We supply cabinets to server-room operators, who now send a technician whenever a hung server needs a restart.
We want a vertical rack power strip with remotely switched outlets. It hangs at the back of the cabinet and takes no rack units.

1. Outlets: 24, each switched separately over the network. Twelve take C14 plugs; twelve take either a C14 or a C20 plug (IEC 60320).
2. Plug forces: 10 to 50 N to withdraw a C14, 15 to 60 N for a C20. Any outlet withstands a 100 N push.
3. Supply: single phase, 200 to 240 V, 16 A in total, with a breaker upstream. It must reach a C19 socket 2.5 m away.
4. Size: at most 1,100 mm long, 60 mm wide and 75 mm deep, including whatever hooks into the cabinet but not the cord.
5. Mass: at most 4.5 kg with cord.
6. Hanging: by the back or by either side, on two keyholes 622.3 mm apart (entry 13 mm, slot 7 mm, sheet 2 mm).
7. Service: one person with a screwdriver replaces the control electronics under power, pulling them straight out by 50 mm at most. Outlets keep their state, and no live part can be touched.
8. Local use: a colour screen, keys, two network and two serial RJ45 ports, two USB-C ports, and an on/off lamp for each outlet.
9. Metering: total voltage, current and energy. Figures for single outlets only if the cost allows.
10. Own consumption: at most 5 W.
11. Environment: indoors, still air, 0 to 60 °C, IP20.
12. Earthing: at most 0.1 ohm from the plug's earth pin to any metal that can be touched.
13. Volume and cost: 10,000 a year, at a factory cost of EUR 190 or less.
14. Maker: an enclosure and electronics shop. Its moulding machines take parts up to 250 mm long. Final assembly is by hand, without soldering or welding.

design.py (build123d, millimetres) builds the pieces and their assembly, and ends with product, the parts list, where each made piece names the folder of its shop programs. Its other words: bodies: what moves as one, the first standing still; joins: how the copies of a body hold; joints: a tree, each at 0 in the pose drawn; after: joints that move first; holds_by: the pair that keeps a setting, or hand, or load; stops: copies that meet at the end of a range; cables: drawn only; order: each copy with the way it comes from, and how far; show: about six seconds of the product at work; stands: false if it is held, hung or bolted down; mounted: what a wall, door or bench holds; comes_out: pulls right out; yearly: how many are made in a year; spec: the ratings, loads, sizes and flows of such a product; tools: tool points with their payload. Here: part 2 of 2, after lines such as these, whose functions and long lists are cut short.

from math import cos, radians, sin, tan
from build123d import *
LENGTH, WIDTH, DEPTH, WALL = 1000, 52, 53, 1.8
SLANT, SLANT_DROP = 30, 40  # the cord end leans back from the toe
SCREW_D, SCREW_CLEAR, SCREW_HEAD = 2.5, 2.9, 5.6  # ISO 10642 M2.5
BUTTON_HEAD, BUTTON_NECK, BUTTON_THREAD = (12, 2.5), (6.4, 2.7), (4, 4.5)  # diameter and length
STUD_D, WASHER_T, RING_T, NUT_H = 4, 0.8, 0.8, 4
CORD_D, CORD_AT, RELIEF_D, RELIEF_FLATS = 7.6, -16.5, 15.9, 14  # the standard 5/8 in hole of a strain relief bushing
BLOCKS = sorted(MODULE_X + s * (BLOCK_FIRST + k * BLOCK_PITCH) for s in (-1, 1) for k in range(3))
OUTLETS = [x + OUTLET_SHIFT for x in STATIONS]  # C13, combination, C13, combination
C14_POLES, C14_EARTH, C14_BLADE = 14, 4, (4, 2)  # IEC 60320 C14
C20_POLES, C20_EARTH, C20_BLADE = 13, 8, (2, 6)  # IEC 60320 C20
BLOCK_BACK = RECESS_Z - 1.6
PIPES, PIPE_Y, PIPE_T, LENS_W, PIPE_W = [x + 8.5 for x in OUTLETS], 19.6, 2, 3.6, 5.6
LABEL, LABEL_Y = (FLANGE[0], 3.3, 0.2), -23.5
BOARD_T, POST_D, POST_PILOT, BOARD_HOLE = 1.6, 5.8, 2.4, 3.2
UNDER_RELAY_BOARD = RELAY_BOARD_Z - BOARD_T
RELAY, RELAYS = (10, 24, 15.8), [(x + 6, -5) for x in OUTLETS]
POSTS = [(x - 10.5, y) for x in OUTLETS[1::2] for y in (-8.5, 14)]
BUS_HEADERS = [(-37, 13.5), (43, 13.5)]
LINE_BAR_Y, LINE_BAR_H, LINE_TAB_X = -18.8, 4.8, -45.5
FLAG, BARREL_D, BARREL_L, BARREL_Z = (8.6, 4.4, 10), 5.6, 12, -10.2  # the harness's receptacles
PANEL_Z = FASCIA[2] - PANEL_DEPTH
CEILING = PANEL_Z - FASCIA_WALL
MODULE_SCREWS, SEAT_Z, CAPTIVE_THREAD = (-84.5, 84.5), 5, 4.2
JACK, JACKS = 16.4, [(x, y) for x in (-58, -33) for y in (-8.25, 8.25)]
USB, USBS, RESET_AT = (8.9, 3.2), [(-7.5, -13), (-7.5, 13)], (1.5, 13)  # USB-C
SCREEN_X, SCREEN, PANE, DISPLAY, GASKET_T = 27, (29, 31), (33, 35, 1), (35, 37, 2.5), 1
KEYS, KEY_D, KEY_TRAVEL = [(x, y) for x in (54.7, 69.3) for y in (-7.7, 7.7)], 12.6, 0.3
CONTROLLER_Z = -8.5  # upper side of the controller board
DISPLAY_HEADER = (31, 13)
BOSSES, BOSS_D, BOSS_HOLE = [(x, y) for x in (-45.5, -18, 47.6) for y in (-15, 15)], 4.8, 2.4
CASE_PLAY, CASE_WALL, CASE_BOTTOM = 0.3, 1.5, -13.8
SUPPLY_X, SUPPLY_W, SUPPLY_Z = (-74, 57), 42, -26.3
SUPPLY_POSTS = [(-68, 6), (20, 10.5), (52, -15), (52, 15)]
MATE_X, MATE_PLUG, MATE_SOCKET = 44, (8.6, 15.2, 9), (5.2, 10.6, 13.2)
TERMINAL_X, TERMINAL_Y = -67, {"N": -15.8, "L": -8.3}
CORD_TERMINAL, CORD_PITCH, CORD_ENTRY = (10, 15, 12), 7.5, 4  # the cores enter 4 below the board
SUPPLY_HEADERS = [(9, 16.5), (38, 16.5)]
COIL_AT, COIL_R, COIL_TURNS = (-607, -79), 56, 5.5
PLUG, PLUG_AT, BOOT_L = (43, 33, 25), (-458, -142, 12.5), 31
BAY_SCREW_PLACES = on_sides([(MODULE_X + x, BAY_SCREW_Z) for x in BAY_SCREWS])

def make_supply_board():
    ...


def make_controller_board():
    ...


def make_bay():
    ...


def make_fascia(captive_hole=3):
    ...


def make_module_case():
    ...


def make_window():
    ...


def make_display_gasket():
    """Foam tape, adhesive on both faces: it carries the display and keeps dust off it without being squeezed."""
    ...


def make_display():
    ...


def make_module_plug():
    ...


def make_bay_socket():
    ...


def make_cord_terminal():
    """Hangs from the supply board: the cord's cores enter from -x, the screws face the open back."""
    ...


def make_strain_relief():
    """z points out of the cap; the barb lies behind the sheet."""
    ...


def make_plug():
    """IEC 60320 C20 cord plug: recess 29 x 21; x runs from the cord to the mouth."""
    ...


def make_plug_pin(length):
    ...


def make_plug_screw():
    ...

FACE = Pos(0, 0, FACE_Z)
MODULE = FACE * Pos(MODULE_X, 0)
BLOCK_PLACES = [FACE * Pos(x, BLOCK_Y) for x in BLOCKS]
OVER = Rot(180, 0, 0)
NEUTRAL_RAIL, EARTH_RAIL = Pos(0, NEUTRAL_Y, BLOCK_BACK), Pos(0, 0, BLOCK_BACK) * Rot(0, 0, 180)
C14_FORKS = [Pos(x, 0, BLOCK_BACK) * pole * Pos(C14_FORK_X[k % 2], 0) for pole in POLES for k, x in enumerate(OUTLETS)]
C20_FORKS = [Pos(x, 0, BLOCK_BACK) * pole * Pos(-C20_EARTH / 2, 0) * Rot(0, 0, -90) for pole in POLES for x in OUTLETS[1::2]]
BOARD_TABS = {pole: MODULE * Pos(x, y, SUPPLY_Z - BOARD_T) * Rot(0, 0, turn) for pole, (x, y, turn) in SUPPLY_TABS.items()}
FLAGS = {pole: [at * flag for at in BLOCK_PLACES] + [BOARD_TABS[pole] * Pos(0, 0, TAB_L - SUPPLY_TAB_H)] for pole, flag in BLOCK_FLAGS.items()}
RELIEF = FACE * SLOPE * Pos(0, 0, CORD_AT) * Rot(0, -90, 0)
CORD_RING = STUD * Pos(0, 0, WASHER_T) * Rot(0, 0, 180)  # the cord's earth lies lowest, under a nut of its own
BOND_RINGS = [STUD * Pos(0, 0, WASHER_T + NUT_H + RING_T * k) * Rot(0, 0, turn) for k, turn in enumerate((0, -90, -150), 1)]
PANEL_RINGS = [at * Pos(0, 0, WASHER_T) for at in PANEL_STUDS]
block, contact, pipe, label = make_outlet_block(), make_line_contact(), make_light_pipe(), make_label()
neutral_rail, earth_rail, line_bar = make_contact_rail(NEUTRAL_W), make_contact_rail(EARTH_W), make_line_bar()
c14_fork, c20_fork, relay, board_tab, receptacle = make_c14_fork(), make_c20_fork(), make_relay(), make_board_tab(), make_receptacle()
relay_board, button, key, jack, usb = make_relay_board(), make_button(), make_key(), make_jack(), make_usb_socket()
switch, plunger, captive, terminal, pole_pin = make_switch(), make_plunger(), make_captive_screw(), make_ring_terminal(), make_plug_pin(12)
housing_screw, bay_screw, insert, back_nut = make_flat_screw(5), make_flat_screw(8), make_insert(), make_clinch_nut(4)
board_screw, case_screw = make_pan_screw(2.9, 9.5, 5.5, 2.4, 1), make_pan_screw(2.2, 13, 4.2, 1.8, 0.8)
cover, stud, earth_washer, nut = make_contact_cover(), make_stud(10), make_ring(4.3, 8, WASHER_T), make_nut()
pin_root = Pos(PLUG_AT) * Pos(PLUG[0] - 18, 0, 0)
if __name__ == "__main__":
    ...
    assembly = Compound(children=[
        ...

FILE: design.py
        *[at * Pos(0, 0, RING_T) * nut for at in (*PANEL_RINGS, CORD_RING, BOND_RINGS[-1])],  # Earth nut
        RELIEF * make_strain_relief(),  # Strain relief-1
        Pos(PLUG_AT) * make_plug(),  # Plug-1
        *[pin_root * Pos(0, s * C20_POLES / 2, -C20_EARTH / 2) * pole_pin for s in (-1, 1)],  # Plug pin

        pin_root * Pos(0, 0, C20_EARTH / 2) * make_plug_pin(15),  # Plug earth pin-1
        pin_root * Pos(-2, 0, PLUG[2] / 2 - 2) * make_plug_screw(),  # Plug screw-1
        *[at * block for at in BLOCK_PLACES],  # Outlet block
        *[at * NEUTRAL_RAIL * neutral_rail for at in BLOCK_PLACES],  # Neutral contact rail
        *[at * EARTH_RAIL * earth_rail for at in BLOCK_PLACES],  # Earth contact rail
        *[at * Pos(x, -C14_POLES / 2, BLOCK_BACK) * contact for at in BLOCK_PLACES for x in OUTLETS],  # Line contact
        *[at * place * c14_fork for at in BLOCK_PLACES for place in C14_FORKS],  # C14 contact fork
        *[at * place * c20_fork for at in BLOCK_PLACES for place in C20_FORKS],  # C20 contact fork
        *[at * Pos(x, PIPE_Y) * Rot(90, 0, 0) * pipe for at in BLOCK_PLACES for x in PIPES],  # Light pipe
        *[at * cover for at in BLOCK_PLACES],  # Contact cover
        *[at * Pos(0, 0, UNDER_RELAY_BOARD) * relay_board for at in BLOCK_PLACES],  # Relay board
        *[at * Pos(*p, UNDER_RELAY_BOARD) * relay for at in BLOCK_PLACES for p in RELAYS],  # Relay
        *[at * Pos(0, LINE_BAR_Y, UNDER_RELAY_BOARD) * Rot(90, 0, 0) * line_bar for at in BLOCK_PLACES],  # Line bar
        *[at * Pos(*p, UNDER_RELAY_BOARD) * OVER * board_screw for at in BLOCK_PLACES for p in POSTS],  # Relay board screw
        *[FACE * Pos(x, LABEL_Y) * label for x in BLOCKS],  # Label
        MODULE * make_bay(),  # Bay-1
        *[FACE * at * bay_screw for at in BAY_SCREW_PLACES],  # Bay screw
        *[MODULE * Pos(x, 0, -WALL) * insert for x in MODULE_SCREWS],  # Insert
        MODULE * Pos(0, 0, SUPPLY_Z - BOARD_T) * make_supply_board(),  # Supply board-1
        *[MODULE * Pos(*p, SUPPLY_Z - BOARD_T) * OVER * board_screw for p in SUPPLY_POSTS],  # Supply board screw
        MODULE * Pos(MATE_X, 0, SUPPLY_Z) * make_bay_socket(),  # Bay socket-1
        *[at * board_tab for at in BOARD_TABS.values()],  # Board tab
        MODULE * Pos(TERMINAL_X, sum(TERMINAL_Y.values()) / 2, SUPPLY_Z - BOARD_T) * make_cord_terminal(),  # Cord terminal-1
        *[at * receptacle for places in FLAGS.values() for at in places],  # Receptacle
        MODULE * make_fascia(),  # Fascia-1
        MODULE * make_module_case(),  # Module case-1
        MODULE * Pos(0, 0, CONTROLLER_Z - BOARD_T) * make_controller_board(),  # Controller board-1
        MODULE * Pos(MATE_X, 0, CONTROLLER_Z - BOARD_T) * make_module_plug(),  # Module plug-1
        *[MODULE * Pos(*p, CASE_BOTTOM) * OVER * case_screw for p in BOSSES],  # Case screw
        *[MODULE * Pos(*p, PANEL_Z) * jack for p in JACKS[2:]],  # Network jack
        *[MODULE * Pos(*p, PANEL_Z) * jack for p in JACKS[:2]],  # Serial jack
        *[MODULE * Pos(*p, PANEL_Z) * usb for p in USBS],  # USB socket
        MODULE * Pos(SCREEN_X, 0, PANEL_Z) * make_window(),  # Window-1
        MODULE * Pos(SCREEN_X, 0, CEILING) * make_display_gasket(),  # Display gasket-1
        MODULE * Pos(SCREEN_X, 0, CEILING - GASKET_T) * make_display(),  # Display-1
        *[MODULE * Pos(*p) * key for p in KEYS],  # Key
        *[MODULE * Pos(*p, CONTROLLER_Z) * switch for p in KEYS],  # Switch
        *[MODULE * Pos(*p, CONTROLLER_Z) * plunger for p in KEYS],  # Switch plunger
        *[MODULE * Pos(x, 0, SEAT_Z) * captive for x in MODULE_SCREWS],  # Captive screw
    ])


def spot(place, x=0, y=0, z=0):
    return [round(v, 2) for v in (place * Pos(x, y, z)).position]


def named(piece, count, first=1):
    return [f"{piece}-{first + k}" for k in range(count)]


def cable(d, finish, *points, body="frame"):
    """A cable through the points, heading at each from the one before to the one after."""
    ahead = [(Vector(points[min(k + 1, len(points) - 1)]) - Vector(points[max(k - 1, 0)])).normalized() for k in range(len(points))]
    return {"d": d, "finish": finish, "through": [[body, list(p), [round(v, 3) for v in way]] for p, way in zip(points, ahead)]}

def wiring():
    """The cord, then the wires inside."""
    brown, blue, green, grey = "brown plastic", "blue plastic", "#7fb52a plastic", "grey plastic"
    eighths = round(8 * COIL_TURNS)
    coil = [(COIL_AT[0] - COIL_R * sin(radians(45 * k)), COIL_AT[1] + COIL_R * cos(radians(45 * k)), CORD_D / 2 + k * (CORD_D + 0.1) / 8) for k in range(1, eighths)]
    boot = Pos(PLUG_AT) * Pos(-BOOT_L, 0, 0)
    cord = cable(CORD_D, "#2b2b2b rubber", spot(RELIEF, z=-11), spot(RELIEF), spot(RELIEF, z=12), (-520, 3, 45), (-560, 3, 26), (-604, -10, 6),
                 *coil, (-598, -137, 44), (-545, -149, 28), spot(boot, -22), spot(boot), spot(boot, 5))
    header = lambda k, end, drop=0: spot(BLOCK_PLACES[k], *BUS_HEADERS[end], UNDER_RELAY_BOARD - drop)
    supply = lambda at, drop=0: spot(MODULE, *at, SUPPLY_Z - BOARD_T - drop)
    low = lambda x, y, z: spot(FACE, x, y, z)
    lane = lambda y, z, *xs: [low(x, y, z) for x in xs]
    leave = lambda pole, k, end=1: [spot(FLAGS[pole][k], end * (BARREL_L / 2 + out), 0, BARREL_Z) for out in (-2, 1.5)]
    reach = lambda pole, k, end=1: leave(pole, k, end)[::-1]
    ring = lambda at: [spot(at, 14, 0, 2.2), spot(at, 19, 0, 3)]
    wires = [cord]
    for pole, colour, y, side, turn in (("L", brown, 15.5, -2, -38), ("N", blue, 20, 0, -46)):
        entry = (TERMINAL_X, TERMINAL_Y[pole])
        wires.append(cable(3, colour, spot(RELIEF, 0, side, -11), spot(RELIEF, 0, side - 2, -22), low(-425, y - 6, -36), *lane(y, -48.8, -400, -385, -75, -60),
                           low(turn, 0, -43), supply((entry[0] - 14, entry[1]), 5), supply(entry, CORD_ENTRY)))
    wires.append(cable(3, green, spot(RELIEF, 0, 2, -11), spot(RELIEF, 0, 6, -20), low(-462, 17, -33), low(-476, 16, -44), *ring(CORD_RING)[::-1]))
    # One crimped harness of 2.5 mm2 for each pole runs past all blocks, so that no block carries another's current or earth
    for k in (0, 1, 3, 4):
        x, to = BLOCKS[k], BLOCKS[k + 1]
        wires.append(cable(3.4, brown, *leave("L", k), *lane(-19, -46, x - 20, x + 45), *reach("L", k + 1, -1)))
        wires.append(cable(3.4, blue, *leave("N", k), *lane(20.5, -44, x - 43, x - 30, to - 71, to - 58), *reach("N", k + 1)))
        wires.append(cable(3.4, green, *leave("PE", k), *lane(11.5, -48.5, x + 58, x + 70, to + 30), low(to + 45, 12, -45), *reach("PE", k + 1)))
        wires.append(cable(2.5, grey, header(k, 1), header(k, 1, 8), *lane(19.5, -37.5, x + 53, to - 47), header(k + 1, 0, 8), header(k + 1, 0)))
    first, left, right, last = (BLOCKS[k] for k in (0, 2, 3, 5))
    display_tail = [spot(MODULE * Pos(*DISPLAY_HEADER, CONTROLLER_Z), 0, y, z) for y, z in ((2, 10.7), (-4, 8.5), (-20, 8), (-24, 5.5), (-20, 3.2), (-7, 2.8), (0, 0.8))]
    return wires + [
        cable(3.4, green, *ring(BOND_RINGS[0]), low(-418, 9, -46), *lane(11.5, -48.5, -400, -385, first + 30), low(first + 45, 12, -45), *reach("PE", 0)),
        cable(3.4, green, *ring(BOND_RINGS[1]), low(-440, -14, -30), low(-414, 10, -16), *ring(PANEL_RINGS[0])[::-1]),
        cable(3.4, green, *ring(BOND_RINGS[2]), low(-472, 3, -38), low(-477, 13, -33), *ring(PANEL_RINGS[1])[::-1]),
        cable(3.4, green, *leave("PE", 5), low(last + 52, 14.5, -40), low(last + 55, 17.5, -32.5), low(last + 57.5, 15, -25), *ring(PANEL_RINGS[2])[::-1]),
        cable(3.4, brown, *leave("L", 2), *lane(-19, -46, left - 20, left + 55), *lane(-21, -47, -20, 5), low(15, -21, -44), *reach("L", 6, -1)),
        cable(3.4, brown, *leave("L", 6, -1), low(14, -18, -47), low(11, -8, -48.5), low(12, 12, -47), *lane(20.5, -44.3, 22, 40, 100),
              low(120, 8, -40), low(right - 65, -17, -45), *reach("L", 3, -1)),
        cable(3.4, blue, *leave("N", 2), *lane(20.5, -44, left - 43, left - 30, -60), low(-30, 12, -44), low(-20, -10, -43), *reach("N", 6, -1)),
        cable(3.4, blue, *leave("N", 6), low(6, -9, -44), low(7, 12, -43), *lane(20.5, -40.5, 18, 40, 100), *lane(20.5, -44, right - 71, right - 58), *reach("N", 3)),
        cable(3.4, green, *leave("PE", 2), low(left + 58, 11.5, -46), *lane(20.5, -48.3, -20, 0, 40, 75), low(97, 14, -45), *reach("PE", 6)),
        cable(3.4, green, *leave("PE", 6, -1), low(110, -11, -46), *lane(11.5, -48.5, right - 65, right - 50, right + 30), low(right + 45, 12, -45), *reach("PE", 3)),
        cable(2.5, grey, supply(SUPPLY_HEADERS[0]), supply(SUPPLY_HEADERS[0], 8), *lane(21, -36, 45, 30, -35, -50), header(2, 1, 8), header(2, 1)),
        cable(2.5, grey, supply(SUPPLY_HEADERS[1]), supply(SUPPLY_HEADERS[1], 8), *lane(19.5, -36, 105, right - 47), header(3, 0, 8), header(3, 0)),
        cable(1.5, "#c8862a plastic", *display_tail, body="module"),  # its loop lets the fascia lie beside the board while the tail is latched
    ]


def put(copies, way, travel):
    return {"put": copies, "from": way, "travel": travel}

def side_screws(copies):
    return [put(copies[0::2], [0, -1, 0], 12), put(copies[1::2], [0, 1, 0], 12)]


def bonding(k):
    return [f"{piece}-{k}" for piece in ("Earth washer", "Earth ring terminal", "Earth nut")]


def made(folder, material, finish, **more):
    return {"folder": folder, "material": material, "finish": finish, **more}


def thread(d, pitch, start, end, x=0, male=True):
    return {"male": male, "d": d, "pitch": pitch, "from": [x, 0, start], "to": [x, 0, end]}


UP, DOWN, OUTWARD = [0, 0, 1], [0, 0, -1], [-cos(radians(SLANT)), 0, sin(radians(SLANT))]
PAINT, DARK, TIN = "#424242 paint", "#333333 plastic", "tin"
C20_CORD = "IEC 60320 C20 plug 250 V 16 A on a 3 m cord 3 x 1.5 mm2"
TACT = "tactile switch 6 x 6 x 13, 3 N, with return spring"
PULL, TURN_PER_MM = 40, 360 / 0.5
UNDONE = {f"screw {k}": TURN_PER_MM * (CAPTIVE_THREAD + 0.5) for k in (1, 2)}  # clear of the inserts
JACK_COPIES = named("Network jack", 2) + named("Serial jack", 2)
ON_CONTROLLER = JACK_COPIES + named("USB socket", 2) + named("Switch", 4) + ["Module plug-1"]
PLUG_PARTS = named("Plug pin", 2) + ["Plug earth pin-1", "Plug screw-1"]
FORKS_ON = {}  # each bar and the forks that are welded to it
for b in range(6):
    for p, rail in enumerate(("Neutral contact rail", "Earth contact rail")):
        FORKS_ON[f"{rail}-{b + 1}"] = named("C14 contact fork", 4, 12 * b + 4 * p + 1) + named("C20 contact fork", 2, 6 * b + 2 * p + 1)
    for k in range(4):
        FORKS_ON[f"Line contact-{4 * b + k + 1}"] = [f"C14 contact fork-{12 * b + 9 + k}"] + named("C20 contact fork", k % 2, 6 * b + 5 + k // 2)
TABS = [copy for k, bar in enumerate(("Neutral contact rail", "Line bar", "Earth contact rail"), 1) for copy in named(bar, 6) + [f"Board tab-{k}"]]

product = {
    "name": "Vertical switched rack PDU, 24 outlets",
    "yearly": 10000,
    "pieces": {
        "Face": made("face", "aluminium 6063-T6", PAINT),
        "Base": made("base", "aluminium 6063-T6", PAINT),
        "Cord cap": made("cord_cap", "steel DC01", PAINT),
        "End cap": made("end_cap", "steel DC01", PAINT),
        "Liner": made("liner", "PC V0", "white plastic"),
        "Mounting button": made("mounting_button", "cold-heading steel C10C", "zinc steel", threads=[thread(4, 0.7, -0.7, -BUTTON_THREAD[1])]),
        "Outlet block": made("outlet_block", "PC V0", "#262626 plastic"),
        "Neutral contact rail": made("contact_rail", "copper", TIN),
        "Earth contact rail": made("earth_rail", "copper", TIN),
        "Line contact": made("line_contact", "copper", TIN),
        "C14 contact fork": made("c14_fork", "phosphor bronze", TIN),
        "C20 contact fork": made("c20_fork", "phosphor bronze", TIN),
        "Line bar": made("line_bar", "copper", TIN),
        "Contact cover": made("contact_cover", "PC V0", DARK),
        "Light pipe": made("light_pipe", "PC", "clear"),
        "Label": made("label", "PET", "#f0e63c plastic"),
        "Relay board": made("relay_board", "FR4", "green"),
        "Supply board": made("supply_board", "FR4", "green"),
        "Controller board": made("controller_board", "FR4", "green"),
        "Bay": made("bay", "PC-ABS V0", DARK),
        "Fascia": made("fascia", "PC-ABS V0", "#3c3c3c plastic", threads=[thread(3, 0.5, SEAT_Z, SEAT_Z - 2, x, False) for x in MODULE_SCREWS]),
        "Module case": made("module_case", "PC-ABS V0", DARK),
        "Key": made("key", "silicone", "#505050 rubber"),
        "Window": made("window", "PC", "clear"),
        "Display gasket": made("display_gasket", "foam", "black foam"),
        "Housing screw": {"bought": "ISO10642 M2.5x5", "finish": "blackened steel"},
        "Bay screw": {"bought": "countersunk thread-forming screw 2.5 x 8", "material": "steel", "finish": "blackened steel",
                      "threads": [thread(SCREW_D, -1.1, -1.6, -8)]},
        "Relay board screw": {"bought": "TAPPING 2.9x9.5"},
        "Supply board screw": {"bought": "TAPPING 2.9x9.5"},
        "Case screw": {"bought": "TAPPING 2.2x13"},
        "Captive screw": {"bought": "captive panel screw M3 x 11", "material": "steel", "finish": "blackened steel",
                          "threads": [thread(3, 0.5, -SEAT_Z - WALL, -SEAT_Z - WALL - CAPTIVE_THREAD)]},
        "Insert": {"bought": "INSERT M3x5"},
        "Button nut": {"bought": "CLINCH M4"},
        "Bonding nut": {"bought": "CLINCH M5"},
        "Bonding washer": {"bought": "toothed lock washer DIN 6798 A5.3", "material": "steel", "finish": "zinc steel"},
        "Bonding screw": {"bought": "ISO7045 M5x6", "finish": "zinc steel"},
        "Main earth stud": {"bought": "STUD M4x16"},
        "Earth stud": {"bought": "STUD M4x10", "finish": PAINT},  # clinched before coating: the flush head is painted, the thread is masked
        "Earth washer": {"bought": "toothed lock washer DIN 6798 A4.3", "material": "steel", "finish": "zinc steel"},
        "Earth ring terminal": {"bought": "crimp ring terminal M4, 1.5 to 2.5 mm2", "material": "copper", "finish": TIN},
        "Earth nut": {"bought": "hexagon nut M4 with captive toothed lock washer", "material": "steel", "finish": "zinc steel",
                      "threads": [thread(STUD_D, 0.7, 0, NUT_H, male=False)]},
        "Relay": {"bought": "low-profile latching relay ADW1105HLW, single coil 5 V, contact 16 A 277 V", "material": "PBT", "finish": "black plastic", "grams": 8},
        "Board tab": {"bought": "solder-in quick-connect tab 6.3 x 0.8", "material": "brass", "finish": TIN},
        "Cord terminal": {"bought": "solder-in screw terminal block, 2 poles, 7.5 pitch, 12 high, 16 A 250 V, for 1.5 to 2.5 mm2",
                          "material": "PA6", "finish": "grey plastic", "grams": 4},
        "Receptacle": {"bought": "insulated latching flag receptacle 6.3 x 0.8, crimp clip for two wires of 2.5 mm2", "material": "brass", "finish": "#e8d44a plastic", "grams": 1.5},
        "Strain relief": {"bought": "snap-in strain relief bushing (cord grip) for a 7.6 mm cord", "material": "PA6", "finish": "black plastic"},
        "Plug": {"bought": C20_CORD, "material": "PVC", "finish": DARK, "grams": 45},
        "Plug pin": {"bought": C20_CORD, "material": "brass", "finish": "nickel"},
        "Plug earth pin": {"bought": C20_CORD, "material": "brass", "finish": "nickel"},
        "Plug screw": {"bought": C20_CORD, "material": "steel", "finish": "zinc steel"},
        "Bay socket": {"bought": "floating board-to-board socket 2 x 4, 2.54 pitch, 13 high, float 0.8", "material": "PBT", "finish": "black plastic", "grams": 1},
        "Module plug": {"bought": "shrouded hot-plug header 2 x 4, 2.54 pitch, long earth and ground pins, short sense pin",
                        "material": "PBT", "finish": "black plastic", "grams": 1},
        "Network jack": {"bought": "upright shielded RJ45 jack with magnetics", "finish": "nickel", "grams": 6},
        "Serial jack": {"bought": "upright shielded RJ45 jack", "finish": "nickel", "grams": 4},
        "USB socket": {"bought": "upright USB-C socket, 16 high", "finish": "nickel", "grams": 1.5},
        "Display": {"bought": "1.7 in colour TFT display with LED backlight and flex tail, 3.3 V 0.2 W", "material": "glass", "finish": "#2222e6 plastic", "grams": 6},
        "Switch": {"bought": TACT, "finish": "black plastic", "grams": 0.3},
        "Switch plunger": {"bought": TACT, "finish": "black plastic", "grams": 0.1},
    },
    "bodies": {
        "frame": ["Face-1"],
        "module": ["Fascia-1", "Module case-1", "Controller board-1", "Window-1", "Display gasket-1", "Display-1", *named("Case screw", 6), *ON_CONTROLLER],
        **{f"key {k}": [f"Key-{k}", f"Switch plunger-{k}"] for k in (1, 2, 3, 4)},
        **{f"screw {k}": [f"Captive screw-{k}"] for k in (1, 2)},
    },
    "joins": [
        *[[copy, "Face-1", "snap"] for copy in named("Outlet block", 6)],
        *[[copy, "Face-1", "glue"] for copy in named("Label", 6)],
        *[[f"Line contact-{k + 1}", f"Relay board-{k // 4 + 1}", "solder"] for k in range(24)],
        *[[copy, "Base-1", "press"] for copy in named("Button nut", 2) + ["Main earth stud-1"]],
        *[[copy, bar, "weld"] for bar, forks in FORKS_ON.items() for copy in forks],
        *[[f"Relay-{k + 1}", f"Relay board-{k // 4 + 1}", "solder"] for k in range(24)],
        *[[f"Line bar-{k}", f"Relay board-{k}", "solder"] for k in range(1, 7)],
        *[[copy, "Supply board-1", "solder"] for copy in named("Board tab", 3) + ["Cord terminal-1"]],
        *[[copy, tab, "clamp"] for copy, tab in zip(named("Receptacle", 21), TABS)],
        ["Earth stud-2", "Cord cap-1", "press"], ["Earth stud-3", "End cap-1", "press"],
        *[[copy, "Bay-1", "press"] for copy in named("Insert", 2)],  # knurled and melted in
        *[[copy, "Controller board-1", "solder"] for copy in ON_CONTROLLER],
        *[[f"Key-{k}", f"Switch plunger-{k}", "press"] for k in (1, 2, 3, 4)],
        *[[copy, "Face-1", "press"] for copy in ("Bonding nut-1", "Earth stud-1")],
        ["Strain relief-1", "Cord cap-1", "snap"], ["Bay socket-1", "Supply board-1", "solder"],
        ["Window-1", "Fascia-1", "glue"], ["Display gasket-1", "Fascia-1", "glue"], ["Display-1", "Display gasket-1", "glue"],
    ],
    "joints": [
        {"name": "swap", "type": "slide", "on": "frame", "moves": "module", "at": spot(MODULE), "axis": UP, "range": [0, PULL],
         "comes_out": True, "after": UNDONE, "holds_by": "hand"},  # at home its two screws clamp it
        *[{"name": screw, "type": "screw", "on": "module", "moves": screw, "at": spot(MODULE, x), "axis": UP, "pitch": 0.5, "range": [0, UNDONE[screw]]}
          for screw, x in zip(UNDONE, MODULE_SCREWS)],
        *[{"name": f"key {k + 1}", "type": "slide", "on": "module", "moves": f"key {k + 1}", "at": spot(MODULE, *at), "axis": DOWN, "range": [0, KEY_TRAVEL]}
          for k, at in enumerate(KEYS)],
    ],
    "stops": [
        {"joint": "swap", "at": 0, "between": ["Fascia-1", "Face-1"]},
        *[{"joint": f"key {k}", "at": KEY_TRAVEL, "between": [f"Switch plunger-{k}", f"Switch-{k}"]} for k in (1, 2, 3, 4)],
    ],
    "cables": wiring(),
    "order": [
        *[{"group": bar, "steps": [{"put": [bar]}, *[put([copy], UP, 5) for copy in forks]]} for bar, forks in FORKS_ON.items()],
        *[{"group": f"relays {k}", "steps": [{"put": [f"Relay board-{k}"]}, put([f"Line bar-{k}", *named("Relay", 4, 4 * k - 3)], DOWN, 10)]} for k in range(1, 7)],
        *[{"group": f"block {k}", "steps": [
            {"put": [f"Outlet block-{k}"]},
            *[put([f"@{bar}"], DOWN, 35) for bar in (f"Neutral contact rail-{k}", f"Earth contact rail-{k}", *named("Line contact", 4, 4 * k - 3))],
            put(named("Light pipe", 4, 4 * k - 3), DOWN, 35), put([f"Contact cover-{k}"], DOWN, 25), put([f"@relays {k}"], DOWN, 15),
            put(named("Relay board screw", 4, 4 * k - 3), DOWN, 30)]} for k in range(1, 7)],
        {"group": "supply", "steps": [{"put": ["Supply board-1"]}, put(["Bay socket-1"], UP, 10), put(named("Board tab", 3) + ["Cord terminal-1"], DOWN, 10)]},
        {"group": "bay", "steps": [{"put": ["Bay-1"]}, put(named("Insert", 2), UP, 10), put(["@supply"], DOWN, 20), put(named("Supply board screw", 4), DOWN, 35)]},
        {"group": "base", "steps": [
            {"put": ["Base-1"]}, put(named("Button nut", 2), UP, 45), put(["Main earth stud-1"], DOWN, 20), put(["Liner-1"], UP, 45),
            *[put([copy], UP, 45) for copy in ("Earth washer-4", "Earth ring terminal-4", "Earth nut-4", *named("Earth ring terminal", 3, 5), "Earth nut-5")]]},
        {"group": "cord", "steps": [
            {"put": ["Cord cap-1"]}, put(["Earth stud-2"], OUTWARD, 15), *[put([copy], [-v for v in OUTWARD], 10) for copy in bonding(2)], put(["Strain relief-1"], OUTWARD, 20)]},
        {"group": "end", "steps": [{"put": ["End cap-1"]}, put(["Earth stud-3"], [1, 0, 0], 15), *[put([copy], [-1, 0, 0], 15) for copy in bonding(3)]]},
        {"group": "controller", "steps": [
            {"put": ["Controller board-1"]}, put(["Module plug-1"], DOWN, 10), *[put([copy], UP, 20) for copy in JACK_COPIES + named("USB socket", 2)],
            *[put([f"Switch-{k}", f"Switch plunger-{k}"], UP, 20) for k in (1, 2, 3, 4)], put(named("Key", 4), UP, 10)]},
        {"group": "module", "steps": [
            {"put": ["Fascia-1"]}, put(["Window-1"], UP, 5), put(["Display gasket-1"], DOWN, 20), put(["Display-1"], DOWN, 20), put(["@controller"], DOWN, 25),
            put(["Module case-1"], DOWN, 25), put(named("Case screw", 6), DOWN, 20), put(named("Captive screw", 2), UP, 20)]},
        {"put": ["Face-1"]}, put(["Bonding nut-1"], DOWN, 30), put(["Earth stud-1"], [0, 1, 0], 15),
        *[{"put": [copy], "path": [[0, -12, 0], [0, 0, -35]]} for copy in bonding(1)],
        put(["@bay"], [1, 0, 0], 560), *side_screws(named("Bay screw", 4)),
        *[put([f"@block {k}"], UP, 55) for k in range(1, 7)], put(named("Label", 6), UP, 5),
        put(named("Receptacle", 21), DOWN, 20),
        # The earth leads and the cord's cores are connected here, with the base and the caps lying beside the face
        put(["@base"], DOWN, 45), put(["@cord"], [-1, 0, 0], 45), put(["@end"], [1, 0, 0], 15),
        *side_screws(named("Housing screw", 10)), put(named("Housing screw", 2, 11), UP, 10),
        put(["Bonding washer-1"], UP, 5), put(["Bonding screw-1"], UP, 15), put(named("Mounting button", 2), DOWN, 10),
        put(["@module"], UP, 30), put(["Plug-1", *PLUG_PARTS], UP, 30),
    ],
    "show": [
        {"light": True, "seconds": 0.8},
        *[{"move": {f"key {k}": to}, "seconds": 0.25} for k in (1, 4) for to in (KEY_TRAVEL, 0)],
        {"move": UNDONE, "seconds": 1}, {"move": {"swap": PULL}, "seconds": 1.2},
        {"move": {"swap": 0}, "seconds": 1.2}, {"move": dict.fromkeys(UNDONE, 0), "seconds": 1},
    ],
    "stands": False,
    "mounted": named("Mounting button", 2),
    "spec": {
        "volts": 230, "ip": 20,
        "watts": 4,  # its own draw; it passes 3.7 kW on to the outlets
        # A block holds four appliance outlets, each round a C13 core, and two of them also take a C20 plug
        "mates": [["Outlet block-1", "C13"], ["Plug-1", "C20"], ["Network jack-1", "RJ45 jack"], ["Bonding nut-1", "M5"]],
        "swap": {"pull": UP, "grip": "Fascia-1", "tools": True, "undo": named("Captive screw", 2)},
        "amps": {"Neutral contact rail-3": 16, "Earth contact rail-1": 16, "Line contact-2": 16, "Line bar-1": 16},  # the earth rail only in a fault
        # Only the mains side of each board is live
        "live": {copy: 230 for copy in [copy for bar, forks in FORKS_ON.items() if "Earth" not in bar for copy in (bar, *forks)]
                 + named("Line bar", 6) + named("Relay board", 6) + named("Board tab", 2) + ["Supply board-1"]},
        "loads": [{"on": "Outlet block-1", "newtons": 60, "way": UP}, {"on": "Outlet block-2", "newtons": 100, "way": DOWN}],
    },
}
